**Background**

A maker of wall-hung gas boilers closes each casing by fastening two end caps to a U-shaped jacket. Fitters now do this by hand, and joints get missed. The factory wants a riveting cell that one operator loads from the front. A small special-machine builder with saw, laser cutter, press brake, lathes and mills will make six cells a year. The factory's own fitters maintain them with parts they can order.

**Goals**

- Join both end caps in one clamping, four joints to a cap, 36 and 88 mm either side of its middle and 14 mm from the inside of its folded rim.
- Give 25 kN pressing force at the joint. The sheet is painted steel, 2 x 0.6 mm, so no heat.
- Take casings 450 to 650 mm long and 320 to 410 mm wide, up to 15 kg with fitted parts. The inside can be reached only through the jacket's open side.
- Need at most 15 s of machine time per casing, for 500 casings in an eight-hour shift.
- Change size without tools within a minute.
- Check every joint.
- Carry the casing 1.0 to 1.3 m above the floor.

**Constraints**

- Floor space 2.5 x 2.4 m and height 2.3 m, with cabinet and open doors.
- Supply: 400 V three-phase, 4 kW; air at 6 bar.
- Indoor hall, dusty, up to 35 °C.
- No single lift above 500 kg during installation.
- Guarding to ISO 13857; the approach from the loading side to ISO 13855.
- Material, bought units and workshop hours for one cell: at most €70,000.

# The design

**What the joints demand**

500 casings in eight hours leave 57 s each, so 15 s of machine time gives the operator about 40 s to load. Paint rules out spot welding. Rivets would have to be fed to the tool. A clinch needs none: a punch draws both sheets into a die. I choose clinching, which saves the cost of rivet feeders within the €70,000.

The mean pressure on a 5.5 mm punch is 25,000 / 23.8 = 1,050 MPa, so punch and die are hardened O1 tool steel. The punch squeezes 1.2 mm of sheet to a 0.3 mm floor. A joint passes only if oil pressure and ram stroke both agree.

**Two heads, from below**

One head with a turntable would make eight clinches at about 1.3 s, or 10.4 s. Moves and clamping add more than 5 s before the casing has turned, so it misses 15 s. Two heads work both ends at once.

The casing lies open side down. Each head reaches up inside it with a C-frame, die inside and punch outside. An overhead gantry would stand in the way of loading and still need an arm round the sheet. The casing rests at 1,140 mm, which leaves room for the axes beneath.

The cabinet stands behind the right end. Beside the cell, its 480 mm depth would make 2,180 + 480 = 2,660 mm, over the 2.5 m allowed.

**Keeping 25 kN inside the frame**

A C-frame fixed to its slide would push the sheet aside by every error in its position. Mine floats 25 mm on a size 35 rail. A 50 mm air cylinder at 0.8 bar draws the die against the sheet with about 110 N before the punch arrives. Contact comes at 20 mm, so 5 mm remain for the die to follow.

The frame is 70 mm thick toughened 42CrMo4. The most stressed section is the neck 16 mm below the line of force, 24.7 mm deep and 34 mm wide: 25,000 x 16 / 3,460 = 116 MPa. The die's shoulder presses on about 90 mm², or 277 MPa. That would crush S235.

At twelve frames a year, flame-cutting and milling need no pattern. A ground shim under the ram sets the punch level with the die.

**Oil pressure from shop air**

An electric press on each head would put a motor and a screw sized for 25 kN on the part that tilts. One bought 25:1 air-over-oil intensifier on the stands serves both rams instead, and I expect it to cost less than two presses.

A 50 mm piston needs 25,000 / 1,963 = 12.7 MPa, or 127 bar, which takes 5.1 bar of air. The clinch uses an estimated 100.8 mm of the 110 mm stroke, including 0.9 mm of give in frame, rod and tools.

**Getting past the bar that holds the work**

The support bar behind each cap hangs on a reach bar at the casing's middle. The horn must pass under the reach bar between the inner joints. A vertical slide would do this with two rails, four carriages and a screw. Tilting the head about a lengthwise axis needs two ball bearings and a reducer.

At 35° the horn's top drops to 1,078 mm. The reach bar's underside is at 1,120 and the part sensor's at 1,102. The tilt also carries the tool 351 x sin 35° = 201 mm sideways. The traverse makes up for that, hence its 380 mm travel for joints 176 mm apart.

The head's weight asks an estimated 80 N m at full tilt, acceleration 25 and the hose up to 15: 120 N m. The motor gives 0.9 x 1.27 x 125 = 143 N m. Its spring brake holds 1.3 x 125 = 162 N m. The trunnions are turned C45 with ground seats, in pillow blocks milled from 6061.

**Traverse and feed**

Both run on pairs of size 25 rails with 5 mm lead ball screws; 3,000 rpm gives 250 mm/s. Some 130 kg reaching that speed in 0.1 s asks 325 N. The 750 W traverse motor gives 0.9 x 2π x 2.4 / 0.005 = 2,710 N, and the 400 W feed motor 1,440 N. The feed's 112 mm covers the range of casing lengths and draws the die out of its notch. Polyurethane buffers start 2 mm beyond each range.

**A fixture that resizes itself**

Handwheels would be cheaper, but four width stops and a length setting invite mistakes within a one-minute change. One right- and left-hand screw moves both fixture halves 100 mm each in 2 s. Four stepper-driven locators travel 50 mm. Their torque limit holds them to 140 N, to spare the thin sheet. Magnets hold the caps while the jacket is laid on.

Swinging arms bring a 480 N clamp over each end, then clear the loading space. Clamp and half the work put 555 N on each reach bar, 159 mm from its wall. The grooved 40 x 20 mm section sees about 46 MPa.

**Structure for six cells a year**

Castings would need patterns, so base, stands and pedestal are S235 hollow section and laser-cut plate, welded. Their seats are made thick and faced after welding, because welding pulls them out of line. Saddles and slides are milled steel plates. Motor brackets and nut housings are milled aluminium. Belt covers are printed, which needs no mould. Rails, screws, bearing units, motors and cylinders are catalogue parts the fitters can order.

**Leads that follow three motions**

An energy chain of 90 mm radius carries the leads along the traverse. From there the oil hose hangs in a 660 mm free bow between a clip just under the tilt axis and a swivel at the cylinder. The clip's place keeps tilt from stretching the hose much, and the swivel keeps feed from twisting it.

**Guarding and cabinet**

Polycarbonate panes close the sides, the rear and the front below the loading opening, which a light curtain watches. The lower rear panes sit on the outside of the frame, 13 mm behind the traverse motors. The cabinet has a gasket against dust and a wall-mounted cooler.

**Assembly and service**

Level the base, bolt and dowel the stands, fit their traverse drives, slide in the intensifier, then lower the pedestal over it with its length drive. Locators, saddles and feeds follow, then heads built on the bench, fixture walls and clamps, guard and cabinet. The base is the heaviest weldment: tubes 76 kg, decks 97, pads and feet 97, together 270 kg. Punch and die each come out after loosening one set screw. The rear gate gives access to the middle.

**Check against the brief**

- Joint positions: right on paper, with notches at 36 and 88 mm and the tool line 14 mm below the rests; to be tested. The die has only 1 mm a side in its notch, and the horn 1.4 mm beside the reach bar at the inner joints. The reducer's 5 arcmin of play alone is 0.5 mm at the die; the errors of rails, screws and fixture must be added to it before release.
- Force: met by calculation; 150 bar gives 29 kN against the 25 asked.
- Casing sizes: met; 450 to 650 mm long, 314 to 414 mm wide, where 320 to 410 is asked. At 410 mm the open locators leave only 2 mm a side for loading.
- 15 kg: met by calculation; with all of it on one end, the reach bar sees 627 x 159 / 1,940 = 51 MPa, and S235 of its thickness yields at 225.
- Machine time: about 12 s estimated, which leaves 45 s for loading; to be tested.
- Size change: met; about 2 s of travel once the heads stand clear, of the minute allowed.
- Joint check: provided; its limits are to be set on test coupons.
- Working height: met, 1,140 mm in a range of 1,000 to 1,300.
- Space: met; 2,240 x 2,090 x 2,015 mm, and 2,333 mm long with the gate folded back, within 2,500 x 2,400 x 2,300.
- Supply: air pressure met by calculation, with 0.9 bar in hand for losses. Electrical power is estimated at 4 kW, with no margin, and relies on the axes not all pulling full power together; to be measured, and if it exceeds 4 kW the controller must stagger them.
- Hall: dust and 35 °C to be tested, once the cabinet's heat has been worked out against the cooler's 350 W.
- Lifts: met; the whole cell is estimated at 1.1 t but goes in as modules, the heaviest being the base at 270 kg against 500.
- ISO 13857: not met. The rear cable gap is only 20 mm high, but the guard has no roof. An arm can reach the clamps over its top at 1,760 mm and over the curtain's at 1,452 mm. Before release a clear roof must close the top and a longer curtain must reach up to it; more beams may answer more slowly, so the 130 mm below must then be worked out again.
- ISO 13855: not met over the whole travel. An estimated 65 ms at 2 m/s asks 130 mm, and the nearest notch is 332 mm away. Saddles and tilted heads come nearer: at full forward traverse the feed tray is 90 mm behind the plane of the beams, and a head tilted fully forward reaches it. That travel must be limited or the beams moved out, by a distance worked out from measured stopping times.
- Cost: not costed; bought units, material and workshop hours must be priced against the €70,000 before release.

Weak spots still open: the right tilt motor passes 12 mm from the guard rail at full feed. The buffer starts 2 mm further on, so its squeeze must be shown to stay under 10 mm. The C-frame's throat takes end caps up to about 155 mm deep; the brief gives no depth, so this must be agreed with the factory.

A worse one: at full rearward tilt a soft hose may come within an estimated 1 mm of the feed motor's cable, and rubbed through it would spray oil at up to 150 bar. Before release the cable must be clipped further from the bow, and the bow must then pass a trial through every combination of travel that the controller allows. The model still lacks the roof, the longer curtain, the limited travel or moved beams, and the cable's new clipping.

design.py (build123d, millimetres) builds the pieces and their assembly, and ends with product, the parts list, where each made piece names the folder of its shop programs. Part 1 of 6:

FILE: design.py
"""Riveting (clinching) cell for the casings of wall-hung boilers.

Two heads, each with a traverse (Y), a feed (X), a tilt (about X), a floating C-frame and an oil ram,
work on the end caps of a casing that lies on a fixture of adjustable length and width.
"""

import functools
import itertools
import math
from collections import defaultdict, namedtuple
from contextlib import contextmanager

from build123d import *


# ---- Base
BASE_L, BASE_W = 2180, 960
BASE_TUBE, BASE_WALL = 80, 4
BEARER_H = 60  # tubes under the pedestal's pads
FOOT_T, DECK_T = 15, 8
PAD_L, PAD_W, PAD_T = 745, 250, 15
DECK_Z = FOOT_T + BASE_TUBE
PAD_Z = DECK_Z + PAD_T
PAD_X, PAD_Y = (BASE_L - PAD_L) / 2, (BASE_W - PAD_W) / 2
ANCHOR_TAB, ANCHOR_HOLE = (50, 60, 6), 14  # for M12 floor anchors
EARTH_BOSS = (16, 12)
REAMER_ROOM = 2  # at the bottom of a blind hole
VENT = 5  # lets the air out of a tube that is welded shut
LEAD_IN = 0.5  # chamfer on bores and shaft ends
PRESS = 0.05  # interference of the ground trunnions in their bored lugs
JOURNAL_FIT = 0.01  # interference of a bearing on its shaft, k5
SEAT_FIT = 0.02  # interference of a bearing in its housing
SLIP = 0.03  # play of a shank in its reamed hole
DOWEL, BASE_DOWEL, DOWEL_GRIP = 6, 8, 10  # ISO 2338 pins, and how far they enter the piece below

# ---- Guard: 40 x 40 profile with slot 8
PROFILE, SLOT_LIP = 40, 4.5
GUARD_X, GUARD_Y, GUARD_TOP = 1065, 455, 1760
SILL_Z, WAIST_Z, HEAD_Z = PAD_Z + PROFILE / 2, 760, GUARD_TOP - PROFILE / 2
BAY_X = 413
ANCHOR_X = (480, 980)  # screws from the sills into the pads
GATE_X, GATE_Z0, GATE_Z1 = 365, 160, 1710
GATE_RAIL_Z = (GATE_Z0 + PROFILE / 2, WAIST_Z, GATE_Z1 - PROFILE / 2)
GATE_HINGE_Z, GATE_SWITCH_Z, GATE_SWITCH_T, GATE_SWITCH_L = (400, 1470), 1000, 13, 70
CURTAIN, CURTAIN_L, CURTAIN_CAP, CURTAIN_BOSS, CURTAIN_Z = 30, 700, 10, 5, 742
PANE_T, PANE_GRIP, PANE_LAP = 4, 8, (5, 35)  # clear panes: thickness, depth in a slot, lap on a face
BAY_W, BAY_MID, SIDE_W = GUARD_X - BAY_X - PROFILE, (GUARD_X + BAY_X) / 2, 2 * GUARD_Y - PROFILE
LOW_H, HIGH_H = WAIST_Z - SILL_Z - PROFILE, HEAD_Z - WAIST_Z - PROFILE
REAR_PANE_BOLTS, CABLE_GAP = (584, WAIST_Z - SILL_Z), (560, 20)  # ISO 13857: no hand passes the gap
TREAD, TREAD_BOLTS = (660, 130, 5), (-270, -90, 90, 270)  # over the cables at the gate
STATION, STATION_Z, STATION_BOLTS, STATION_BUTTONS = (40, 120, 55), 660, 136, 60  # the operator's stop and start
TOWER_D, TOWER_POLE, TOWER_BASE, TOWER_TIER = 50, 40, 55, 50

# ---- Side stands and traverse
STAND_X, STAND_Y = 563, -40
STAND_W, STAND_L, STAND_TOP = 420, 680, 543
STAND_TUBE, TUBE_WALL, SHELF_T, CAP_T = 60, 3, 6, 3
TAPPED_WALL = 5  # of the tube that carries the tray
STRIP_W, STRIP_T, STRIP_Y = 110, 15, 325
STRIP_HOLE_X, STRIP_DOWEL_X, STRIP_HOLE_Y = (-185, -119, 119, 185), (-152, 152), 363
STAND_Z = PAD_Z + STRIP_T
MID_X = 10  # the fixture's middle; each traverse lies as far from its stand's middle
BEAM_W, BEAM_H, BEAM_L, BEAM_Y, BEAM_SPAN = 40, 48, 686, 15, 300
LONG_RAIL, STOP_L, STOP_W, STOP_H = 640, 16, 32, 20
STOP_SPAN = BEAM_L - STOP_L  # the blocks stand flush with the beams' ends, behind the buffers' stroke
TRAVERSE_Z = STAND_TOP + BEAM_H
TRAVERSE_SHOULDER, TRAVERSE_THREAD, TRAVERSE_MOTOR, BRACKET_FACE = 272, 545, 100, 12
TRAVERSE_RANGE = (-230, 150)
TRAVERSE_OVERRUN, TRAVERSE_BUFFER = 2, (36, 24)  # this far past each end of the range, the nut meets a buffer on the screw
Y_TRAY_T, X_TRAY_T, TRAY_DROP = 3, 2, 13
Y_TRAY = (622, 130, 30)  # length, width, flange
X_TRAY = (455, 70, 13)
Y_TRAY_HOLES, X_TRAY_HOLES = (-240, 0, 240), (-200, 0, 200)
Y_TRAY_SCREW, X_TRAY_SCREW = 35, 18  # below the tray's top

# ---- Saddle and feed; x points away from the fixture
SADDLE_X0, SADDLE_X1, SADDLE_W, SADDLE_T = -225, 230, 200, 24
CHANNEL_W, CHANNEL_D = 64, 6  # room for the feed nut
FEED_RAIL, FEED_RAIL_X, FEED_SPAN = 420, -12, 140
FEED_SHOULDER, FEED_THREAD, FEED_MOTOR = 150, 340, 90
FEED_RANGE = (-88, 24)
FEED_OVERRUN, BUFFER_T = 2, 15  # this far past each end of the range, a stop under the slide meets a buffer
FEED_STOP, FEED_STOP_BOLTS = (56, 40, 20), 38
SLIDE_L, SLIDE_W, SLIDE_T = 350, 200, 30
SLIDE_RELIEF = (30, 5)  # the inner end passes over the table's rails
SLIDE_CARRIAGE_X, SLIDE_NUT_X = (-75, 117), 46
HOUSING_L, HOUSING_BOLTS, HOUSING_THREAD = 36, (20, 46), 9  # nut housings: length; screws along and across; their grip
CHAIN_W, CHAIN_T, CHAIN_HOLES = 45, 6, 30
Y_CHAIN_AT, X_CHAIN_AT = (220, 75), (40, 78)
CHAIN_X, CHAIN_R, CHAIN_END, CHAIN_WAY, CHAIN_END_BOLTS = 281, 90, (90, 40, 26), (80, 20), 50  # the traverse's energy chain
Bundle = namedtuple("Bundle", "middle span height")  # the leads of a rolling loop, and the holes for their tie
X_BUNDLE, X_TRAY_TIE = Bundle(135, 18, 6), 130
TIE_W, TIE_T, TIE_HOLE = 4.8, 1.3, 6
Clip = namedtuple("Clip", "d x behind tab")  # a P-clip's size, its place from the saddle's middle, and the side of its tab
HOSE_CLIP, TILT_CLIP = Clip(22, 295, 0, 1), Clip(11, 360, 30, -1)  # the hose's lies right under the tilt axis
CLIP_W, CLIP_WALL, CLIP_TAB_T, CLIP_LAND, CLIP_ARM_T = 12, 2, 1.6, 8, 4

# ---- Head; heights are measured from the tilt axis
TILT_H, TILT_RANGE = 50, 35
PILLOW_X = 141
Pillow = namedtuple("Pillow", "radius thick width foot bolts bore")
OUTER_PILLOW, INNER_PILLOW = Pillow(48, 34, 174, 30, 144, 60), Pillow(36, 26, 132, 33, 106, 40)
PILLOW_DOWELS, LUG_DOWELS = 70, 36  # they put both halves of the tilt axis in line
LUG_X, LUG_T, LUG_R, LUG_W, LUG_BOLTS, TRUNNION, TRUNNION_COLLAR = 108, 25, 36, 90, 60, 38, 46
CRADLE_X, CRADLE_Y, CRADLE_Z, CRADLE_T = (-172, 130), (-123, 66), 47, 18
REDUCER, REDUCER_L, REDUCER_FLANGE, REDUCER_PCD, REDUCER_SHAFT, REDUCER_KEY, TILT_RATIO = 62, 125, 92, 78, 22, 6, 125
REDUCER_STAGE = 32  # the round flange is deep enough to house the output stage
FLOAT_CARRIAGE_X, FLOAT_RAIL, FLOAT_STROKE = (-114, 25), 360, 25
FLOAT_AT_WORK = 20  # the die meets the sheet here, and has 5 in hand to follow it
FLOAT_AT = (42, -87, 127)  # rear face of the equalising cylinder
COMPACT, COMPACT_L, COMPACT_HOLES, COMPACT_NOSE = 65.5, 70, 46.5, 8  # ISO 21287, bore 50
FLOAT_LUG_T, FLOAT_LUG_BOLTS = 20, (31, 49)
C_BACK = 155  # outer face of the C-frame
C_L, C_H, C_T, C_BEAM, C_COLUMN, C_CHAMFER = 547, 292, 70, 90, 100, 8
HORN_X, HORN_H, HORN_TIP, HORN_ROOT, HORN_TAPER = 467, 250, 23, 150, 14
THROAT_R = (40, 50)  # at the column, at the horn
TOOL_LINE = 238  # punch and die above the frame's underside
RAM_RAIL, RAM_RAIL_X = 240, -261
OIL_STROKE = 110  # a clinch takes 100.8 of it, with the 0.9 that frame, rod and tools give under 25 kN
RAM_L, RAM_W, RAM_H, RAM_TOP_L = 100, 90, 141, 67
RAM_SHIM = 2
ROD_END_D, ROD_END_T = 56, 12
ROD_SPIGOT, ROD_GROOVE, ROD_PLAY = (34, 20), (26, 8.2), 1  # the rod's floating joint
ROD_KEEPER_X, ROD_KEEPER_Z, ROD_KEEPER_GRIP = -12, 65, 25  # its keeper screw comes up through the ram
CYLINDER_PLATE_T, CYLINDER_PLATE_BOLTS, CYLINDER_PLATE_CHAMFER = 25, (40, 82), 4
OIL_CAP, OIL_CAP_L, OIL_BARREL, OIL_BARREL_L, OIL_BORE, OIL_ROD, OIL_TIES = 66, 28, 60, 180, 50, 28, 50
OIL_PORT, OIL_PORT_PITCH, OIL_PORT_L = 16.66, 1.337, 12  # G3/8, ISO 228
SWIVEL, SWIVEL_DROP, SWIVEL_BODY, SWIVEL_L, SWIVEL_TIE = 22, 18, 36, 70, 28
BOW_L = 660  # free hose from the swivel to its clip, for the whole of feed, tilt and float together
HOLDER_D, HOLDER_L, HOLDER_SHANK = 36, 80, 20
TOOL_SHANK, TOOL_SHANK_L, PUNCH_L, PUNCH_D, PUNCH_NOSE, PUNCH_COLLAR, PUNCH_FILLET, STRIPPER_D = 10, 20, 36, 5.5, 6, 5, 0.8, 16
SHANK_FILLET, PUNCH_EDGE = 0.5, 0.5
STRIPPER_LEAD = 4  # it holds the sheets before the punch meets them, and until it has left them
DIE_D, DIE_L, DIE_SHANK, DIE_BORE, DIE_DEPTH = 14, 30, 8, 7, 1.2
DIE_GROOVE, DIE_DRAFT, DIE_EDGE = 1, 5, 0.3  # ring groove round the anvil, the wall's draft, the mouth's radius
TOOL_FLAT_Z, TOOL_FLAT_L = -10, 8  # the set screw's seat on a tool's shank
CASING_T, CLINCH_FLOOR = 0.6, 0.3  # two sheets squeezed to this floor fill five sixths of the room round the punch

# ---- Fixture; x and y are measured from its middle
FIXTURE_Y = -70
CHEEK_X, CHEEK_T, WEB_Y, WEB_T = 232, 15, 82, 10
WEB_BOLTS, WEB_BOLTS_Z = (280, 80), (76, 236)
SHOE_L, SHOE_W, SHOE_Y, SHOE_BOLTS, SHOE_DOWEL = 230, 80, 142, (56, 180), (28, 74)
TABLE_L, TABLE_W, TABLE_T, TABLE_Z = 640, 420, 18, 646
TABLE_SEAT, TABLE_SEAT_R, TABLE_SEAT_D = (40, 74), 6.5, 0.5  # seats of the screw's bearings, cut after welding
TABLE_CLAMPS = (440, 220)  # tooling holes
RISER_W, RISER_H, RISER_SPAN = 30, 29, 300
LENGTH_SHOULDER, LENGTH_THREAD, LENGTH_RANGE = 255, 542, (-38, 62)  # casings 450 to 650 long
LENGTH_BELT, HANGER_X, HANGER_T = 140, 280, 10  # motor under the table
BELT_COVER, BELT_COVER_WALL, BELT_COVER_POSTS = (62, 198, 29.5), 2.5, (45, 80)
BELT_SET = 3  # travel of a motor in its slots, to tighten the belt
PLATE_X, PLATE_Y, PLATE_TAB, PLATE_T = (40, 262), (186, 266), 100, 15
PLATE_CARRIAGE_X, PLATE_NUT_X = (97, 197), 168
WALL_X, WALL_W, WALL_L, WALL_T, WALL_TOP = 71, 48, 266, 15, 1120
WALL_FOOT_L, WALL_FOOT_BOLTS, WALL_RIB_T, WALL_CAP_T, WALL_LID_T, WALL_LID_BOLTS = 326, (24, 300), 12, 20, 12, (28, 244)
WALL_PAD, WALL_PAD_BOLTS, WALL_PAD_Z = (50, 120, 10), (34, 102), 930
REACH_X, REACH_W, REACH_H, REACH_GROOVE, REACH_BOLTS = (56, 239), 40, 20, (14, 8.5), (68, 85)
WALL_DOWELS, REACH_DOWELS = 310, ((62, 13.5), (88, -13.5))
BAR_L, BACKING_T, SUPPORT_T, BACKING_BOLTS = 304, 6, 12, (-115, -62, 62, 115)
BAR_END_H, BACKING_L = 44, 270  # a tilted die passes under the bar's ends, beside its backing
MAGNET, MAGNET_SPAN, MAGNET_DROP = (20, 6), 200, 38
END_BLOCK, END_BLOCK_DROP, END_BLOCK_BOLTS = (16, 30, 6), 27, 16
NOTCH_Y, NOTCH_W, NOTCH_D = (-88, -36, 36, 88), 16, 24  # the die reaches the sheet through these
REST_Y, REST, REST_CHAMFER = (-114, -62, 0, 62, 114), (18, 36, 10), 3

# ---- Locators; x points away from the work, heights are measured from the fixture plate
LOCATOR_X, LOCATOR_Y, LOCATOR_RANGE = 212, 231, (0, 50)  # casings 314 to 414 wide
LOCATOR_TUBE, LOCATOR_FOOT, LOCATOR_BOLTS = (70, 50), (70, 90, 10), (50, 72)
BED_X, BED_W, BED_T, BED_Z = (-24, 120), 108, 10, 196
LOCATOR_RAIL, LOCATOR_RAIL_X, LOCATOR_SPAN = 140, 47, 90
BLOCK_X, BLOCK_L, BLOCK_W, BLOCK_T = 20, 60, 128, 24
LOCATOR_AXIS, LOCATOR_THREAD, LOCATOR_BELT = 218, 134, 75
END_T, END_UP, END_DOWN = 12, 30, 105
JAW_X, JAW_W, JAW_H, JAW_BASE_T, JAW_T, JAW_GUSSET_T, JAW_PAD_T = (-78, 34), 75, 152, 12, 10, 8, 6
JAW_BOLTS, JAW_PAD_BOLTS = (40, 40), (40, 110)
GUARD_BOX, GUARD_WALL = (115, 152, 64), 3

# ---- Swing clamps
PIVOT_X, PIVOT_Y, SWING = 216, 278, 90
COLUMN, COLUMN_TOP = (50, 80), 1243
CROWN_X, CROWN_W, CROWN_T, CROWN_GAP, CROWN_RIB_X = (46, 260), 82, 10, 30, (68, 165, 252)
HUB_FLANGE, HUB_FLANGE_T, HUB_D, HUB_BORE, HUB_PCD, HUB_Z = 84, 11, 56, 42, 70, (-37, 19)
COLLAR_GROOVE, COLLAR_GROOVE_DROP = (48, 3), 9
PIVOT_D, PIVOT_COLLAR, PIVOT_SQUARE, PIVOT_SPIGOT, PIVOT_PIN = 25, 50, 14, 35, 20
ROTARY, ROTARY_BOLTS = (125, 80, 46), (40, 62)
ARM, ARM_Z, ARM_Y, ARM_NOTCH, ARM_CHAMFER = 50, 1348, (-320, 20), 6, 5
ADAPTER_T, ADAPTER_H, ADAPTER_Z, ADAPTER_BOLTS = 10, 100, 22, 56
TWIN, TWIN_Z, TWIN_BOLTS, TWIN_RODS, TWIN_PLATE_T, CLAMP_STROKE = (38, 92, 150), -52, 70, 44, 17, 70
PRESS_L, PRESS_W, PRESS_BAR_T, PRESS_PAD_T, STRAP = 305, 40, 25, 45, (28, 280, 8)
PRESS_BOLTS, PRESS_PAD_BOLTS, STRAP_SLOT = (-90, 90), (-120, 0, 120), (66, 14)
STRAP_STOP, STRAP_STOP_BOLTS = (28, 10, 6), 18
PAD_SLEEVE, PAD_SLEEVE_FLANGE = 20, 2  # takes the screw's preload off the acetal

# ---- Intensifier
BOOSTER_X, BOOSTER_Y, BOOSTER_L = -790, -242, 1200
BOOSTER_D, BOOSTER_END, BOOSTER_TIES, BOOSTER_FOOT, BOOSTER_BOLTS = 135, 55, 110, 30, 70
SEAT_L, SEAT_T = 130, 15

# ---- Cabinet; the door faces -x
CABINET_AT = (850, 985)
CABINET_D, CABINET_W, CABINET_H, PLINTH_H, PLINTH_W, PLINTH_WALL = 480, 800, 1800, 100, 40, 2
SHEET_T, SHEET_R, ROOF_T, CABINET_LIP, DOOR_D, DOOR_GAP = 1.5, 4, 3, 30, 19, 1
EYE_AT = ((-198, 212), (-348, 348))
PANEL, PANEL_Z = (200, 146), 1430
HANDLE, HANDLE_AT = (28, 136), (350, 974)
COOLER, COOLER_Z = (320, 660, 145), 1345
BUTTON_Y, BUTTON_Z = -335, (1330, 1230, 1120)  # stop, reset and isolator
DOOR_HINGE_Z, DOOR_KNUCKLE, DOOR_HINGE_RISE = (300, 1600), (10, 60), 6
ENTRY, ENTRY_Z, ENTRY_WEB = (340, 50), SILL_Z + (PROFILE + CABLE_GAP[1]) / 2, 7  # cable entry
ENTRY_WAYS = [11] * 8 + [7] * 4 + [5] * 10 + [3] * 2  # the cables that it grips
GASKET = (12, DOOR_D + DOOR_GAP - SHEET_T)  # 25 thick when free: the shut door squeezes it by 26%
GEAR_PLATE, GEAR_Z, GEAR_STUD, GEAR_BOLTS = (700, 1400, 6), 980, 20, (660, 1360)
DIN_L, DIN_ROWS, DUCT_ROWS = 600, (560, 330, -520), (445, 190, -150, -410)
SERVO_DRIVE_AT = [(-270 + 75 * k, 30) for k in range(7)]
STEPPER_DRIVE_AT = [(-270 + 60 * k, -275) for k in range(4)]

# ---- The pose as drawn
Pose = namedtuple("Pose", "sign traverse feed tilt rear_locator")
POSES = {
    "left": Pose(-1, 61, -56, 0, 11),
    "right": Pose(1, -59, -16, 30, 47),
}

# ---- Catalogue sizes
Metric = namedtuple("Metric", "pitch clear head sink key")
METRIC = {
    4: Metric(0.7, 4.5, 7, 8, 3),
    5: Metric(0.8, 5.5, 8.5, 9.5, 4),
    6: Metric(1, 6.6, 10, 11, 5),
    8: Metric(1.25, 9, 13, 14, 6),
    10: Metric(1.5, 11, 16, 17.5, 8),
}
SCREW_LENGTHS = (6, 8, 10, 12, 14, 16, 20, 25, 30, 35, 40, 45, 50, 55, 60, 65, 70, 80)
Guide = namedtuple("Guide", "width height waist pitch screw sink top gap car_w body flange car_l steel bolts thread deep")
GUIDES = {
    15: Guide(15, 15, 11, 60, 4, 5.3, 28, 4.3, 34, 34, 7, 61.4, 39.4, (26, 26), 4, 6),
    25: Guide(23, 22, 16.6, 60, 6, 9, 40, 5.5, 48, 48, 10, 84, 58, (35, 35), 6, 8.5),
    30: Guide(28, 26, 20.5, 80, 8, 12, 42, 6, 90, 58, 16, 97.4, 70, (52, 72), 8, 16),
    35: Guide(34, 29, 25, 80, 8, 12, 48, 7.5, 100, 68, 18, 112.4, 80, (62, 82), 8, 18),
}
BallScrew = namedtuple("BallScrew", "d lead nut_d nut_l flange flats pcd screw journal journal_l end end_l tail tail_l")
SCREW_20 = BallScrew(20, 5, 36, 51, 58, 44, 47, 6, 15, 40, 12, 20, 15, 9)
SCREW_16 = BallScrew(16, 5, 28, 50, 48, 40, 38, 5, 12, 36, 10, 20, 10, 8)
SCREW_12 = BallScrew(12, 4, 24, 40, 40, 30, 32, 4, 10, 34, 8, 20, 0, 0)
NUT_FLANGE_T = 10
Support = namedtuple("Support", "width height centre shoulder thick bolts")
BK15, BK12 = Support(70, 48, 28, 38, 27, (54, 15)), Support(60, 43, 25, 33, 25, (46, 13))
BF_T = 20
FK10, FK10_T, FK10_PILOT, FK10_L = 42, 10, 34, 27
Motor = namedtuple("Motor", "flange body cap pilot holes screw shaft shaft_l key")
SERVO_750 = Motor(80, 105, 25, 70, 63.6, 6, 19, 35, 6)
SERVO_400 = Motor(60, 83, 26, 50, 49.5, 5, 14, 30, 5)
SERVO_BRAKED = SERVO_400._replace(body=110)
NEMA_23 = Motor(56, 56, 18, 38.1, 47.14, 4, 8, 35, 0)
BEARING_6008, BEARING_6204, BEARING_6005 = (40, 68, 15), (20, 47, 14), (25, 47, 12)
PULLEY_TEETH, BELT_PITCH, BELT_W, PULLEY_HUB, PULLEY_HUB_L, PULLEY_L = 24, 5, 9, 28, 8, 20  # HTD 5M
PULLEY_R = PULLEY_TEETH * BELT_PITCH / (2 * math.pi)
BELT_MID = (PULLEY_HUB_L + PULLEY_L) / 2
HUB_KEYWAY = {5: 2.3, 6: 2.8, 10: 3.3}  # DIN 6885: depth by the key's width
FLAT = 0.5  # depth of the flat under a set screw

# ---- Heights and places that follow
SADDLE_Z = TRAVERSE_Z + GUIDES[25].top
NUT_TO_SHOULDER = [STAND_Y + TRAVERSE_SHOULDER - end - HOUSING_L / 2 - NUT_FLANGE_T for end in TRAVERSE_RANGE]
FRONT_BUFFER_L = TRAVERSE_THREAD - NUT_TO_SHOULDER[0] - SCREW_20.nut_l - TRAVERSE_OVERRUN
REAR_BUFFER_L = NUT_TO_SHOULDER[1] - TRAVERSE_OVERRUN
FEED_AXIS = BK12.centre - CHANNEL_D  # above the saddle
FRAME_Z = CRADLE_Z + CRADLE_T + GUIDES[35].top
RAM_LINE = TOOL_LINE - C_BEAM - GUIDES[30].top - RAM_SHIM
TOOL_GAP = HORN_X - DIE_L - C_BACK - RAM_TOP_L - HOLDER_L - PUNCH_L
RAM_STROKE = TOOL_GAP + DIE_DEPTH  # with no sheet between them, the punch lands on the anvil well before the piston bottoms
FEED_STOP_X = (
    FEED_SHOULDER - FEED_THREAD + BUFFER_T + FEED_OVERRUN + FEED_STOP[2] / 2 - FEED_RANGE[0],
    FEED_SHOULDER - BUFFER_T - FEED_OVERRUN - FEED_STOP[2] / 2 - FEED_RANGE[1],
)
CHAIN_RISE = STAND_TOP - TRAY_DROP + 2 * CHAIN_R - SADDLE_Z - SADDLE_T - CHAIN_T
CHAIN_RISER_H = CHAIN_RISE - CLIP_ARM_T
STRAP_STOP_Y = (TWIN[1] - 2 + STRAP_STOP[1]) / 2
CLAMP_GAP = ARM_Z + TWIN_Z - 1 - TWIN_PLATE_T - STRAP[2] - PRESS_BAR_T - PRESS_PAD_T - WALL_TOP - REACH_H
FLOAT_LUG_X = FLOAT_AT[0] - COMPACT_L - COMPACT_NOSE - FLOAT_STROKE - FLOAT_LUG_T
LENGTH_Z = TABLE_Z - TABLE_SEAT_D + BK12.centre
LENGTH_SEATS = (LENGTH_SHOULDER + BK12.thick / 2, LENGTH_SHOULDER - LENGTH_THREAD - BF_T / 2)
PLATE_Z = TABLE_Z + RISER_H + GUIDES[25].top
WALL_Z = PLATE_Z + PLATE_T + WALL_T
WALL_H = WALL_TOP - WALL_LID_T - WALL_CAP_T - WALL_Z
PEDESTAL_H = TABLE_Z - TABLE_T - STAND_Z
CROWN_Z = COLUMN_TOP + 2 * CROWN_T + CROWN_GAP
SHELL_H = CABINET_H - PLINTH_H - 2 * ROOF_T
SHELL_Z = (CABINET_H + PLINTH_H) / 2

# ---- Materials and finishes
STEEL, SHEET, C45 = "mild steel S235", "steel DC01", "steel C45"
ALUMINIUM, EXTRUDED = "aluminium 6061-T6", "aluminium 6063-T6"
BEIGE, WHITE, GREY, BLUE = "#bfb2ab paint", "#f0eef0 paint", "#c4c2c6 paint", "#b4bad6 paint"
SLATE, DUSK, MOSS = "#66667e anodised aluminium", "#80839c paint", "#5c6868 paint"
TEAL, COPPER, GREEN, YELLOW = "#12c4c4 paint", "#c0664c paint", "#0c8410 paint", "#d8d43c plastic"

PX, NX, PY, NY, PZ, NZ = (1, 0, 0), (-1, 0, 0), (0, 1, 0), (0, -1, 0), (0, 0, 1), (0, 0, -1)
ON_FLOOR, HANGING = (Align.CENTER, Align.CENTER, Align.MIN), (Align.CENTER, Align.CENTER, Align.MAX)
CUT = Mode.SUBTRACT


# ======================================================================== The parts list

PIECES, HOLES, OPEN_HOLES = {}, {}, []
Bore = namedtuple("Bore", "kind d at out depth sink pitch use")


def title(make):
    return make.__name__.removeprefix("make_").replace("_", " ").capitalize()


def listed(entry):
    """Enters a piece in the parts list, and keeps its table of holes for the screws and the machines."""

    def register(make):
        name = title(make)
        PIECES[name] = dict(entry) if "bought" in entry else {"folder": make.__name__.removeprefix("make_"), **entry}

        @functools.cache
        @functools.wraps(make)
        def build():
            OPEN_HOLES.append([])
            shape = make()
            HOLES[name] = OPEN_HOLES.pop()
            threads = [h for h in HOLES[name] if h.kind in ("tap", "stud")]
            if "bought" in entry and threads:
                PIECES[name]["threads"] = [
                    {"male": h.kind == "stud", "d": h.d, "pitch": h.pitch, "from": h.at, "to": tuple(Vector(h.at) - Vector(h.out) * h.depth)}
                    for h in threads
                ]
            return shape

        return build

    return register


def made(material, finish):
    return listed({"material": material, "finish": finish})


def bought(name, material, finish, grams, **more):
    return listed({"bought": name, "material": material, "finish": finish, "grams": grams, **more})


# ======================================================================== Features

def frame(origin, z=PZ, x=None):
    return Location(Plane(origin, x_dir=x or (PY if z in (PX, NX) else PX), z_dir=z))


def pair(span, middle=0):
    return (middle - span / 2, middle + span / 2)


def grid(xs, ys, zs):
    return list(itertools.product(*[v if isinstance(v, (tuple, list)) else (v,) for v in (xs, ys, zs)]))


def four(spans, z, x=0, y=0):
    """The corners of a rectangle, about each of the middles x, y."""
    return [p for cx, cy, _ in grid(x, y, 0) for p in grid(pair(spans[0], cx), pair(spans[1], cy), z)]


def abreast(widths, gap, middle=0):
    """The middles of things that lie side by side."""
    edges = [0, *itertools.accumulate(width + gap for width in widths)]
    return [middle + (a + b - edges[-1]) / 2 for a, b in zip(edges, edges[1:])]


def circle(d, z, angles=(0, 90, 180, 270), x=0):
    return [(x + d / 2 * math.cos(math.radians(a)), d / 2 * math.sin(math.radians(a)), z) for a in angles]


def rail_holes(size, length, middle=0):
    pitch = GUIDES[size].pitch
    count = int((length - 16) // pitch) + 1
    return [middle + pitch * (k - (count - 1) / 2) for k in range(count)]


def nut_holes(screw, z):
    return circle(screw.pcd, z, (0, 45, 135, 180, 225, 315) if screw.d > 12 else (30, 150, 210, 330))


def block(xs, ys, zs, mode=Mode.ADD):
    with Locations((sum(xs) / 2, sum(ys) / 2, sum(zs) / 2)):
        Box(abs(xs[1] - xs[0]), abs(ys[1] - ys[0]), abs(zs[1] - zs[0]), mode=mode)


def boss(d, points, length, out=PZ, mode=Mode.ADD):
    with Locations(*[frame(p, out) for p in points]):
        Cylinder(d / 2, length, align=ON_FLOOR, mode=mode)


def barrel(d, z0, z1, mode=Mode.ADD):
    boss(d, [(0, 0, z0)], z1 - z0, mode=mode)


def outline(corners, plane=Plane.XY):
    """A sketch through corners (x, y) or, where they are rounded, (x, y, radius)."""
    with BuildSketch(plane) as sketch:
        Polygon(*[c[:2] for c in corners], align=None)
        for x, y, radius in (c for c in corners if len(c) == 3):
            fillet(sketch.vertices().sort_by_distance((x, y, 0))[0], radius)
    return sketch.sketch


def plate(corners, thick, z=0, mode=Mode.ADD):
    extrude(outline(corners, Plane.XY.offset(z)), amount=thick, dir=PZ, mode=mode)


def oblong(xs, ys, *radius):
    return [(xs[0], ys[0], *radius), (xs[1], ys[0], *radius), (xs[1], ys[1], *radius), (xs[0], ys[1], *radius)]


def octagon(width, corner):
    a, b = width / 2, width / 2 - corner
    return [(a, -b), (a, b), (b, a), (-b, a), (-a, b), (-a, -b), (-b, -a), (b, -a)]


def both_sides(half):
    return [*half, *[(-x, *rest) for x, *rest in reversed(half)]]


def turned(start, steps):
    """A shaft from z = start through steps (diameter, up to z), with a lead-in at both ends."""
    ends = [start, *[z for _, z in steps]]
    side = [(d / 2, z) for (d, _), span in zip(steps, zip(ends, ends[1:])) for z in span]
    (r0, z0), (r1, z1) = side[0], side[-1]
    profile = [(0, z0), (r0 - LEAD_IN, z0), (r0, z0 + LEAD_IN), *side[1:-1], (r1, z1 - LEAD_IN), (r1 - LEAD_IN, z1), (0, z1)]
    revolve(outline(profile, Plane.XZ), Axis.Z)


def note(kind, d, points, depth, out, sink=0, pitch=0, use=None):
    OPEN_HOLES[-1].extend(Bore(kind, d, tuple(p), out, depth, sink, pitch, use) for p in points)


def pierce(d, points, depth, out=PZ):
    with Locations(*[frame(p, out) for p in points]):
        Cylinder(d / 2, depth, align=HANGING, mode=CUT)


def drilled(d, points, depth, out=PZ):
    pierce(d, points, depth, out)
    note("drill", d, points, depth, out)


def cleared(m, points, depth, use, out=PZ, sink=0):
    """Clearance holes for the screws that serve one use."""
    pierce(METRIC[m].clear, points, depth, out)
    if sink:
        pierce(METRIC[m].sink, points, sink, out)
    note("clear", m, points, depth, out, sink, use=use)


def sunk(m, points, depth, use, out=PZ):
    cleared(m, points, depth, use, out, sink=m + 0.5)


def tapped(m, points, depth, out=PZ, pitch=None, run_out=True):
    pitch = pitch or METRIC[m].pitch
    pierce(m, points, depth, out)
    if run_out:
        pierce(m - pitch, points, depth + 3 * pitch, out)
    note("tap", m, points, depth, out, pitch=pitch)


def bored(d, points, depth, out=PZ, use=None):
    """H7 holes with a lead-in."""
    pierce(d, points, depth, out)
    with Locations(*[frame(p, out) for p in points]):
        Cone(d / 2, d / 2 + LEAD_IN, LEAD_IN, align=HANGING, mode=CUT)
    note("bore", d, points, depth, out, use=use)


def pin_holes(points, depth, out=PZ, use=None):
    """Blind holes for dowels, drilled deeper than they are reamed."""
    bored(DOWEL, points, depth, out, use)
    pierce(DOWEL - 0.2, points, depth + REAMER_ROOM, out)


def seams(width, levels):
    """The joints between the parts of a square case."""
    with PolarLocations(width / 2, 4):
        for z in levels:
            block(pair(1.6), pair(width), pair(1, z), CUT)


def motor_seat(motor, thick, y=0):
    """Slots for a belt motor's screws and room for its pilot, in a plate on z = 0."""
    drilled(math.ceil(motor.pilot + BELT_SET + 0.5), [(0, y, 0)], thick, NZ)
    places = four((motor.holes,) * 2, 0, y=y)
    with BuildSketch() as slots:
        with Locations(*places):
            SlotCenterToCenter(BELT_SET, METRIC[motor.screw].clear, rotation=90)
    extrude(slots.sketch, amount=thick, mode=CUT)
    note("slot", motor.screw, places, thick, NZ)


def keyway_reach(d, width):
    return d / 2 + HUB_KEYWAY[width]


def keyway(d, width, z0, z1):
    """DIN 6885 keyway in a hub, toward +x."""
    block((0, keyway_reach(d, width)), pair(width), (z0, z1), CUT)


def tube(width, height, wall, length):
    """Hollow section along z, about its middle."""
    plate(oblong(pair(width), pair(height), 1.5 * wall), length, -length / 2)
    plate(oblong(pair(width - 2 * wall), pair(height - 2 * wall), 0.5 * wall), length, -length / 2, CUT)


def vented_tube(width, height, wall, length):
    tube(width, height, wall, length)
    drilled(VENT, [(0, -height / 2, length / 4)], wall, NY)


def pan(length, width, thick, radius, flanges):
    """Sheet on z = 0 with flanges (+x, +y, -x, -y) folded up."""
    bend = radius + thick
    block(
        (-length / 2 + bend * bool(flanges[2]), length / 2 - bend * bool(flanges[0])),
        (-width / 2 + bend * bool(flanges[3]), width / 2 - bend * bool(flanges[1])),
        (0, thick),
    )
    for k, high in enumerate(flanges):
        edge, run = (length / 2, width) if k % 2 == 0 else (width / 2, length)
        if high:
            section = [(edge - 2 * bend, 0), (edge, 0, bend), (edge, high), (edge - thick, high), (edge - thick, thick, radius), (edge - 2 * bend, thick)]
            extrude(outline(section, Plane.XZ.rotated((0, 0, 90 * k))), amount=run / 2 - bend * bool(flanges[k - 1]), both=True)


# ======================================================================== Base

def mitred_tube(length):
    """Its inner side faces +x, its underside -y."""
    with BuildPart() as bar:
        vented_tube(BASE_TUBE, BASE_TUBE, BASE_WALL, length)
        for end in (1, -1):
            split(bisect_by=Plane((-BASE_TUBE / 2, 0, end * length / 2), z_dir=(1, 0, end)), keep=Keep.BOTTOM)
    return bar.part


@made(STEEL, BEIGE)
def make_base_side_tube():
    return mitred_tube(BASE_L)


@made(STEEL, BEIGE)
def make_base_end_tube():
    return mitred_tube(BASE_W)


@made(STEEL, BEIGE)
def make_base_cross_tube():
    with BuildPart() as bar:
        vented_tube(BASE_TUBE, BASE_TUBE, BASE_WALL, BASE_W - 2 * BASE_TUBE)
    return bar.part


@made(STEEL, BEIGE)
def make_pedestal_bearer():
    with BuildPart() as bar:
        vented_tube(BASE_TUBE, BEARER_H, BASE_WALL, BASE_W - 2 * BASE_TUBE)
    return bar.part


@made(STEEL, BEIGE)
def make_deck_plate():
    with BuildPart() as deck:
        Box(BASE_L / 2 - 1.5 * BASE_TUBE, BASE_W - 2 * BASE_TUBE, DECK_T, align=ON_FLOOR)
    return deck.part


@made(STEEL, BEIGE)
def make_base_foot():
    with BuildPart() as foot:
        Box(BASE_TUBE, BASE_TUBE, FOOT_T, align=ON_FLOOR)
    return foot.part


@made(STEEL, BEIGE)
def make_anchor_tab():
    with BuildPart() as tab:
        plate(both_sides([(ANCHOR_TAB[0] / 2, 0), (ANCHOR_TAB[0] / 2, ANCHOR_TAB[1], 10)]), ANCHOR_TAB[2])
        drilled(ANCHOR_HOLE, [(0, ANCHOR_TAB[1] - ANCHOR_TAB[0] / 2, ANCHOR_TAB[2])], ANCHOR_TAB[2])
    return tab.part


@made(STEEL, WHITE)
def make_earth_boss():
    """Its face stays bare."""
    with BuildPart() as stud:
        barrel(EARTH_BOSS[0], 0, EARTH_BOSS[1])
        tapped(6, [(0, 0, EARTH_BOSS[1])], EARTH_BOSS[1])
    return stud.part


def base_pad(side):
    row = STAND_Y + side * (STRIP_HOLE_Y - PAD_Y)
    with BuildPart() as pad:
        Box(PAD_L, PAD_W, PAD_T, align=ON_FLOOR)
        tapped(8, grid([STAND_X + x - PAD_X for x in STRIP_HOLE_X], row, PAD_T), PAD_T)
        bored(BASE_DOWEL, grid([STAND_X + x - PAD_X for x in STRIP_DOWEL_X], row, PAD_T), PAD_T)
        tapped(6, grid([x - PAD_X for x in ANCHOR_X], side * (GUARD_Y - PAD_Y), PAD_T), PAD_T)
    return pad.part


@made(STEEL, BEIGE)
def make_front_pad():
    return base_pad(-1)


@made(STEEL, BEIGE)
def make_rear_pad():
    return base_pad(1)


@made(STEEL, BEIGE)
def make_pedestal_pad():
    with BuildPart() as pad:
        Box(SHOE_W, SHOE_L, PAD_T, align=ON_FLOOR)
        tapped(10, four(SHOE_BOLTS, PAD_T), PAD_T)
        bored(BASE_DOWEL, [(*SHOE_DOWEL, PAD_T)], PAD_T)
    return pad.part


# ======================================================================== Side stands

@made(STEEL, WHITE)
def make_stand_leg():
    with BuildPart() as leg:
        vented_tube(STAND_TUBE, STAND_TUBE, TUBE_WALL, STAND_TOP - CAP_T - STAND_Z)
    return leg.part


@made(STEEL, WHITE)
def make_leg_cap():
    with BuildPart() as cap:
        plate(oblong(pair(STAND_TUBE), pair(STAND_TUBE), 1.5 * TUBE_WALL), CAP_T)
    return cap.part


@made(STEEL, WHITE)
def make_stand_long_tube():
    with BuildPart() as bar:
        vented_tube(STAND_TUBE, STAND_TUBE, TUBE_WALL, STAND_L - 2 * STAND_TUBE)
    return bar.part


@made(STEEL, WHITE)
def make_stand_tray_tube():
    with BuildPart() as bar:
        tube(STAND_TUBE, STAND_TUBE, TAPPED_WALL, STAND_L - 2 * STAND_TUBE)
        tapped(5, grid(STAND_TUBE / 2, STAND_TUBE / 2 - TRAY_DROP - Y_TRAY_SCREW, Y_TRAY_HOLES), TAPPED_WALL, PX)
    return bar.part


@made(STEEL, WHITE)
def make_stand_short_tube():
    with BuildPart() as bar:
        vented_tube(STAND_TUBE, STAND_TUBE, TUBE_WALL, STAND_W - 2 * STAND_TUBE)
    return bar.part


@made(STEEL, WHITE)
def make_stand_shelf():
    with BuildPart() as shelf:
        Box(STAND_W - 2 * STAND_TUBE, STAND_L - 2 * STAND_TUBE, SHELF_T, align=ON_FLOOR)
    return shelf.part


@made(STEEL, WHITE)
def make_foot_strip():
    with BuildPart() as strip:
        plate(oblong(pair(STAND_W), pair(STRIP_W), 10), STRIP_T)
        sunk(8, grid(STRIP_HOLE_X, STRIP_HOLE_Y - STRIP_Y, STRIP_T), STRIP_T, "base")
        bored(BASE_DOWEL, grid(STRIP_DOWEL_X, STRIP_HOLE_Y - STRIP_Y, STRIP_T), STRIP_T, use="driven pin")
    return strip.part


@made(STEEL, WHITE)
def make_rail_beam():
    with BuildPart() as beam:
        Box(BEAM_L, BEAM_W, BEAM_H, align=ON_FLOOR)
        tapped(6, grid(rail_holes(25, LONG_RAIL), 0, BEAM_H), 14)
        tapped(5, four((STOP_SPAN, STOP_W / 2), BEAM_H), 12)
    return beam.part


@made(STEEL, WHITE)
def make_stop_block():
    with BuildPart() as stop:
        Box(STOP_L, STOP_W, STOP_H, align=ON_FLOOR)
        sunk(5, grid(0, pair(STOP_W / 2), STOP_H), STOP_H, "beam")
    return stop.part


BEARING_PAD_T = (BEAM_H - BK15.centre) / 2


@made(STEEL, WHITE)
def make_support_pad():
    with BuildPart() as pad:
        Box(100, 50, BEARING_PAD_T, align=ON_FLOOR)
        tapped(5, four(BK15.bolts, BEARING_PAD_T), BEARING_PAD_T)
    return pad.part


@made(STEEL, WHITE)
def make_support_packer():
    """Ground to suit, it brings the screw level with its nut."""
    with BuildPart() as packer:
        Box(90, 40, BEARING_PAD_T, align=ON_FLOOR)
        drilled(METRIC[5].clear, four(BK15.bolts, BEARING_PAD_T), BEARING_PAD_T)
    return packer.part


TRAVERSE_BRACKET_W, TRAVERSE_BRACKET_L, TRAVERSE_BRACKET_BOLTS = 106, 60, (60, 20)


@made(STEEL, WHITE)
def make_motor_pad():
    with BuildPart() as pad:
        Box(TRAVERSE_BRACKET_W, TRAVERSE_BRACKET_L, BEARING_PAD_T, align=ON_FLOOR)
        tapped(6, four(TRAVERSE_BRACKET_BOLTS, BEARING_PAD_T, y=-6), BEARING_PAD_T)
    return pad.part


@made(STEEL, WHITE)
def make_intensifier_seat():
    with BuildPart() as seat:
        plate(oblong(pair(SEAT_L, 20), pair(BOOSTER_D), 10), SEAT_T)
        tapped(10, grid(0, pair(BOOSTER_BOLTS), SEAT_T), SEAT_T)
        drilled(METRIC[8].clear, grid(-30, pair(BOOSTER_TIES), SEAT_T), SEAT_T)
    return seat.part


def gusseted_bracket(width, below, above, length, foot=10, gusset=8):
    """An upright plate on z = 0 with a foot along +z, below the origin, and a gusset at each side."""
    side = [(-below, 0), (above, 0), (above, BRACKET_FACE + 4), (foot + 4 - below, length), (-below, length)]
    extrude(outline(side, Plane.YZ), amount=width / 2, both=True)
    plate(oblong(pair(width - 2 * gusset), (foot - below, above + 20), 8.5), length, BRACKET_FACE, CUT)


@made(ALUMINIUM, GREY)
def make_traverse_motor_bracket():
    below = BEAM_H - BEARING_PAD_T
    with BuildPart() as bracket:
        gusseted_bracket(TRAVERSE_BRACKET_W, below, 54, TRAVERSE_BRACKET_L, foot=6)
        bored(SERVO_750.pilot, [(0, 0, 0)], 4, NZ)  # 80 mm servo flange
        drilled(60, [(0, 0, 4)], BRACKET_FACE - 4, NZ)
        tapped(6, four((SERVO_750.holes,) * 2, 0), BRACKET_FACE + 3, NZ)
        with Locations(*grid(pair(SERVO_750.holes), -SERVO_750.holes / 2, BRACKET_FACE + 6)):  # the drill's point runs out in the foot
            Cone(2.5, 0, 0.9, align=ON_FLOOR, mode=CUT)
        cleared(6, grid(pair(TRAVERSE_BRACKET_BOLTS[0]), 6 - below, pair(TRAVERSE_BRACKET_BOLTS[1], TRAVERSE_BRACKET_L / 2 + 6)), 6, "pad", PY)
    return bracket.part


Y_TRAY_FLANGES = (Y_TRAY[2], Y_TRAY_SCREW + 10, Y_TRAY[2], Y_TRAY[2])
X_TRAY_FLANGES = (X_TRAY[2], SADDLE_T - 0.5, X_TRAY[2], X_TRAY[2])
Y_TRAY_SHIFT = (STAND_L - Y_TRAY[0]) / 2  # its front end is flush with the stand
Y_TRAY_CHAIN = {side: (STAND_W + Y_TRAY[1]) / 2 - CHAIN_X - pose.sign * MID_X for side, pose in POSES.items()}


@made(SHEET, BLUE)
def make_traverse_tray():
    with BuildPart() as tray:
        pan(*Y_TRAY[:2], Y_TRAY_T, Y_TRAY_T, Y_TRAY_FLANGES)
        for side, pose in POSES.items():
            cleared(5, grid([x - pose.sign * Y_TRAY_SHIFT for x in Y_TRAY_HOLES], Y_TRAY[1] / 2 - Y_TRAY_T, Y_TRAY_SCREW), Y_TRAY_T, side, NY)
            drilled(METRIC[5].clear, grid(0, pair(CHAIN_END_BOLTS, Y_TRAY_CHAIN[side]), Y_TRAY_T), Y_TRAY_T)
    return tray.part


# ======================================================================== Saddle and feed

FEED_BRACKET, FEED_BRACKET_L, FEED_BRACKET_BOLTS = 66, 58, (53, 24)
FEED_BRACKET_X = FEED_SHOULDER + FEED_MOTOR


@made(STEEL, GREY)
def make_saddle():
    floor = SADDLE_T - CHANNEL_D
    with BuildPart() as saddle:
        plate(oblong((SADDLE_X0, SADDLE_X1), pair(SADDLE_W)), SADDLE_T)
        plate(oblong((SADDLE_X0 - 20, FEED_SHOULDER + BK12.thick + 7), pair(CHANNEL_W), 8.5), CHANNEL_D, floor, CUT)
        block((FEED_SHOULDER, SADDLE_X1), pair(38), (floor, SADDLE_T), CUT)  # room for the coupling
        sunk(6, four(GUIDES[25].bolts, SADDLE_T, pair(BEAM_SPAN), pair(FEED_SPAN)), SADDLE_T, "carriages")
        cleared(6, four(HOUSING_BOLTS[::-1], floor), floor, "nut", sink=7)
        tapped(6, grid(rail_holes(25, FEED_RAIL, FEED_RAIL_X), pair(FEED_SPAN), SADDLE_T), SADDLE_T)
        tapped(5, four(BK12.bolts[::-1], floor, FEED_SHOULDER + BK12.thick / 2), 10)
        tapped(5, grid(FEED_SHOULDER - FEED_THREAD - BF_T / 2, pair(BK12.bolts[0]), floor), 10)
        tapped(5, four(FEED_BRACKET_BOLTS[::-1], SADDLE_T, FEED_BRACKET_X - 34), 12)
        tapped(5, [p for y in pair(2 * Y_CHAIN_AT[1]) for p in grid(Y_CHAIN_AT[0], pair(CHAIN_HOLES, y), SADDLE_T)], 12)
        for edge, out in zip(pair(SADDLE_W), (NY, PY)):  # the tray fits either edge
            tapped(5, grid([x + (SADDLE_X0 + SADDLE_X1) / 2 for x in X_TRAY_HOLES], edge, SADDLE_T - X_TRAY_SCREW), 10, out)
    return saddle.part


@made(SHEET, BLUE)
def make_feed_tray():
    with BuildPart() as tray:
        pan(*X_TRAY[:2], X_TRAY_T, X_TRAY_T, X_TRAY_FLANGES)
        cleared(5, grid(X_TRAY_HOLES, X_TRAY[1] / 2 - X_TRAY_T, X_TRAY_SCREW), X_TRAY_T, "saddle", NY)
        drilled(TIE_HOLE, four((2 * X_TRAY_TIE, X_BUNDLE.span), X_TRAY_T), X_TRAY_T)
    return tray.part


def cable_arm(length):
    plate(oblong((-8, length - 8), pair(CHAIN_W), 3), CHAIN_T)
    cleared(5, grid(0, pair(CHAIN_HOLES), CHAIN_T), CHAIN_T, "root")


@made(STEEL, BLUE)
def make_traverse_cable_arm():
    with BuildPart() as arm:
        cable_arm(115)
        cleared(5, grid(pair(CHAIN_END_BOLTS, CHAIN_X - Y_CHAIN_AT[0]), 0, 0), CHAIN_T, "riser", NZ)
    return arm.part

@made(ALUMINIUM, "aluminium")
def make_chain_riser():
    """Lifts the chain's moving end, so that hose and cables roll at their rated radius."""
    with BuildPart() as riser:
        Box(CHAIN_END[0], 25, CHAIN_RISER_H, align=ON_FLOOR)
        for z, out in ((0, NZ), (CHAIN_RISER_H, PZ)):
            tapped(5, grid(pair(CHAIN_END_BOLTS), 0, z), 12, out)
    return riser.part


def clip_reach(clip):
    """From the middle of its loop to its screw."""
    return clip.tab * (clip.d / 2 + CLIP_WALL + CLIP_LAND)


@made(STEEL, BLUE)
def make_clip_arm():
    """It lies between the riser and the chain's end, and carries both clips between the feed and tilt motors."""
    screws_at = [(clip.x + clip_reach(clip) - CHAIN_X, clip.behind + Y_CHAIN_AT[1], CLIP_ARM_T) for clip in (HOSE_CLIP, TILT_CLIP)]
    near, far = [y + CLIP_LAND for _, y, _ in screws_at]
    inner, outer = screws_at[1][0] - CLIP_LAND, TILT_CLIP.x - CHAIN_X + CLIP_LAND
    x, y = CHAIN_END[0] / 2, CHAIN_END[1] / 2
    corners = [(-x, -y), (x, -y), (x, y), (outer, near), (outer, far), (inner, far), (inner, near), (0, near), (0, y), (-x, y)]
    with BuildPart() as arm:
        plate([(*corner, 3) for corner in corners], CLIP_ARM_T)
        drilled(METRIC[5].clear, grid(pair(CHAIN_END_BOLTS), 0, CLIP_ARM_T), CLIP_ARM_T)
        tapped(5, screws_at, CLIP_ARM_T)
    return arm.part


@made(STEEL, BLUE)
def make_feed_cable_arm():
    with BuildPart() as arm:
        cable_arm(95)
        drilled(TIE_HOLE, grid(pair(X_BUNDLE.span, X_BUNDLE.middle - X_CHAIN_AT[1]), 0, CHAIN_T), CHAIN_T)
    return arm.part


@made(ALUMINIUM, GREY)
def make_feed_motor_bracket():
    face, half = FEED_BRACKET_X - SADDLE_X1, FEED_BRACKET / 2
    with BuildPart() as bracket:
        Box(FEED_BRACKET, FEED_BRACKET, face, align=ON_FLOOR)
        for x in pair(FEED_BRACKET_BOLTS[0]):
            block(pair(FEED_BRACKET - FEED_BRACKET_BOLTS[0], x), (-FEED_AXIS, FEED_AXIS), (face, FEED_BRACKET_L))
        bored(SERVO_400.pilot, [(0, 0, 0)], 4, NZ)  # 60 mm servo flange
        drilled(half, [(0, 0, 4)], face - 4, NZ)
        tapped(5, four((SERVO_400.holes,) * 2, 0), face, NZ, run_out=False)
        sunk(5, grid(pair(FEED_BRACKET_BOLTS[0]), FEED_AXIS, pair(FEED_BRACKET_BOLTS[1], 34)), 2 * FEED_AXIS, "saddle", PY)
    return bracket.part


def nut_housing(screw, rise):
    """The nut's flange seats on z = 0; the face that bears on the slide lies rise above the axis."""
    with BuildPart() as housing:
        plate(oblong(pair(60), (-screw.flats / 2 - 2, rise)), HOUSING_L)
        bored(screw.nut_d, [(0, 0, 0)], HOUSING_L, NZ)
        tapped(screw.screw, nut_holes(screw, 0), 12, NZ)
        tapped(6, grid(pair(HOUSING_BOLTS[1]), rise, pair(HOUSING_BOLTS[0], HOUSING_L / 2)), HOUSING_THREAD + 2, PY)
    return housing.part


@made(ALUMINIUM, "aluminium")
def make_traverse_nut_housing():
    return nut_housing(SCREW_20, GUIDES[25].top)


@made(ALUMINIUM, "aluminium")
def make_feed_nut_housing():
    return nut_housing(SCREW_16, GUIDES[25].top - FEED_AXIS)


@made(ALUMINIUM, "aluminium")
def make_length_nut_housing():
    return nut_housing(SCREW_16, PLATE_Z - LENGTH_Z)


@made(STEEL, GREY)
def make_feed_slide():
    with BuildPart() as slide:
        Box(SLIDE_L, SLIDE_W, SLIDE_T, align=ON_FLOOR)
        sunk(6, four(GUIDES[25].bolts, SLIDE_T, SLIDE_CARRIAGE_X, pair(FEED_SPAN)), SLIDE_T, "carriages")
        cleared(6, four(HOUSING_BOLTS, SLIDE_T, SLIDE_NUT_X), SLIDE_T, "nut", sink=9)
        for sign, pillow in ((1, OUTER_PILLOW), (-1, INNER_PILLOW)):
            x = sign * (PILLOW_X + pillow.thick / 2)
            tapped(10, grid(x, pair(pillow.bolts), SLIDE_T), SLIDE_T)
            pin_holes(grid(x, pair(PILLOW_DOWELS), SLIDE_T), DOWEL_GRIP, use="standing pin")
        tapped(5, four((CHAIN_HOLES, 2 * X_CHAIN_AT[1]), SLIDE_T, X_CHAIN_AT[0]), 12)
        tapped(8, grid(FEED_STOP_X, pair(FEED_STOP_BOLTS), 0), 16, NZ)
        block((-SLIDE_L / 2, SLIDE_RELIEF[0] - SLIDE_L / 2), pair(SLIDE_W), (0, SLIDE_RELIEF[1]), CUT)
    return slide.part


@made(STEEL, GREY)
def make_feed_stop():
    """A fork that hangs from the slide, astride the screw."""
    (width, height, thick), rise, gap = FEED_STOP, GUIDES[25].top - FEED_AXIS, SCREW_16.d + 2
    with BuildPart() as stop:
        block(pair(width), (rise - height, rise), (0, thick))
        barrel(gap, 0, thick, CUT)
        block(pair(gap), (-height, 0), (0, thick), CUT)
        sunk(8, grid(pair(FEED_STOP_BOLTS), rise - height, thick / 2), height, "slide", NY)
    return stop.part


# ======================================================================== Head

def pillow_block(size, bearing):
    """An arch on two feet; the bearing goes in from z = 0."""
    top = size.foot - TILT_H
    plate(both_sides([(size.width / 2, -TILT_H), (size.width / 2, top), (size.radius, top, 6.5), (size.radius, 0)]), size.thick)
    barrel(2 * size.radius, 0, size.thick)
    bored(bearing[1] - SEAT_FIT, [(0, 0, 0)], bearing[2], NZ)
    bored(size.bore, [(0, 0, bearing[2])], size.thick - bearing[2], NZ)
    sunk(10, grid(pair(size.bolts), top, size.thick / 2), size.foot, "slide", PY)
    pin_holes(grid(pair(PILLOW_DOWELS), -TILT_H, size.thick / 2), DOWEL_GRIP + 2, NY)


@made(ALUMINIUM, WHITE)
def make_outer_pillow_block():
    with BuildPart() as pillow:
        pillow_block(OUTER_PILLOW, BEARING_6008)
        tapped(6, circle(REDUCER_PCD, OUTER_PILLOW.thick), 15)
    return pillow.part


@made(ALUMINIUM, WHITE)
def make_inner_pillow_block():
    with BuildPart() as pillow:
        pillow_block(INNER_PILLOW, BEARING_6204)
    return pillow.part


KEY_W, KEY_H, KEY_L, KEY_SEAT = 10, 8, 22, 5  # DIN 6885 A
KEY_SCREW_Z = (LUG_T + PILLOW_X - LUG_X) / 2  # a set screw in the collar takes the play out of the reducer's key


@made(C45, DUSK)
def make_cradle_lug():
    with BuildPart() as lug:
        plate(both_sides([(LUG_R, -LUG_R, LUG_R - 6), (LUG_W / 2, CRADLE_Z)]), LUG_T)
        bored(TRUNNION, [(0, 0, LUG_T)], LUG_T)
        keyway(TRUNNION, KEY_W, 0, LUG_T)
        tapped(8, grid(pair(LUG_BOLTS), CRADLE_Z, LUG_T / 2), 18, PY)
        pin_holes(grid(pair(LUG_DOWELS), CRADLE_Z, LUG_T / 2), DOWEL_GRIP, PY, "standing pin")
    return lug.part


@made(C45, "bright steel")
def make_drive_trunnion():
    seat = PILLOW_X - LUG_X
    length = seat + OUTER_PILLOW.thick - 5
    with BuildPart() as trunnion:
        turned(0, [(TRUNNION + PRESS, LUG_T), (TRUNNION_COLLAR, seat), (BEARING_6008[0] + JOURNAL_FIT, length)])
        bored(REDUCER_SHAFT, [(0, 0, length)], length)
        with Locations(Rot(0, 0, 180)):
            keyway(REDUCER_SHAFT, REDUCER_KEY, 0, length)
        with BuildSketch(Plane.YZ.offset(TRUNNION / 2 - KEY_SEAT)):
            with Locations((0, LUG_T / 2)):
                SlotOverall(KEY_L, KEY_W, rotation=90)
        extrude(amount=KEY_H, mode=CUT)
        tapped(5, [(-TRUNNION_COLLAR / 2, 0, KEY_SCREW_Z)], (TRUNNION_COLLAR - REDUCER_SHAFT) / 2, NX, run_out=False)
    return trunnion.part


@made(C45, "bright steel")
def make_idle_trunnion():
    seat = PILLOW_X - LUG_X
    with BuildPart() as trunnion:
        turned(0, [(TRUNNION + PRESS, LUG_T), (TRUNNION_COLLAR, seat - 2), (26, seat), (BEARING_6204[0] + JOURNAL_FIT, seat + BEARING_6204[2] + 1)])
    return trunnion.part


FLOAT_BRACKET_L, FLOAT_BRACKET_BOLTS = 84, (30, 22)


@made(STEEL, WHITE)
def make_cradle():
    with BuildPart() as cradle:
        plate(oblong(CRADLE_X, CRADLE_Y), CRADLE_T)
        sunk(8, four((2 * LUG_X + LUG_T, LUG_BOLTS), CRADLE_T), CRADLE_T, "lugs")
        pin_holes(four((2 * LUG_X + LUG_T, LUG_DOWELS), 0), DOWEL_GRIP + 2, NZ)
        tapped(8, four(GUIDES[35].bolts, CRADLE_T, FLOAT_CARRIAGE_X), CRADLE_T)
        tapped(6, four(FLOAT_BRACKET_BOLTS, CRADLE_T, FLOAT_AT[0] + FLOAT_BRACKET_L - 26, FLOAT_AT[1]), CRADLE_T)
    return cradle.part


@made(ALUMINIUM, DUSK)
def make_float_bracket():
    below = FLOAT_AT[2] - CRADLE_Z - CRADLE_T
    with BuildPart() as bracket:
        gusseted_bracket(72, below, 33, FLOAT_BRACKET_L, gusset=5)
        cleared(8, four((COMPACT_HOLES,) * 2, BRACKET_FACE), BRACKET_FACE, "cylinder")
        cleared(6, grid(pair(FLOAT_BRACKET_BOLTS[1]), 10 - below, pair(FLOAT_BRACKET_BOLTS[0], FLOAT_BRACKET_L - 26)), 10, "cradle", PY)
    return bracket.part


@made(ALUMINIUM, DUSK)
def make_float_lug():
    reach, rod = -FLOAT_AT[1] - C_T / 2, FLOAT_AT[2] - FRAME_Z
    with BuildPart() as lug:
        plate(oblong((-reach - 13, 0), (0, 60)), FLOAT_LUG_T)
        cleared(10, [(-reach, rod, 0)], FLOAT_LUG_T, "rod", NZ)
        cleared(8, grid(-reach - 13, FLOAT_LUG_BOLTS, FLOAT_LUG_T / 2), reach + 13, "frame", NX, sink=20)
    return lug.part
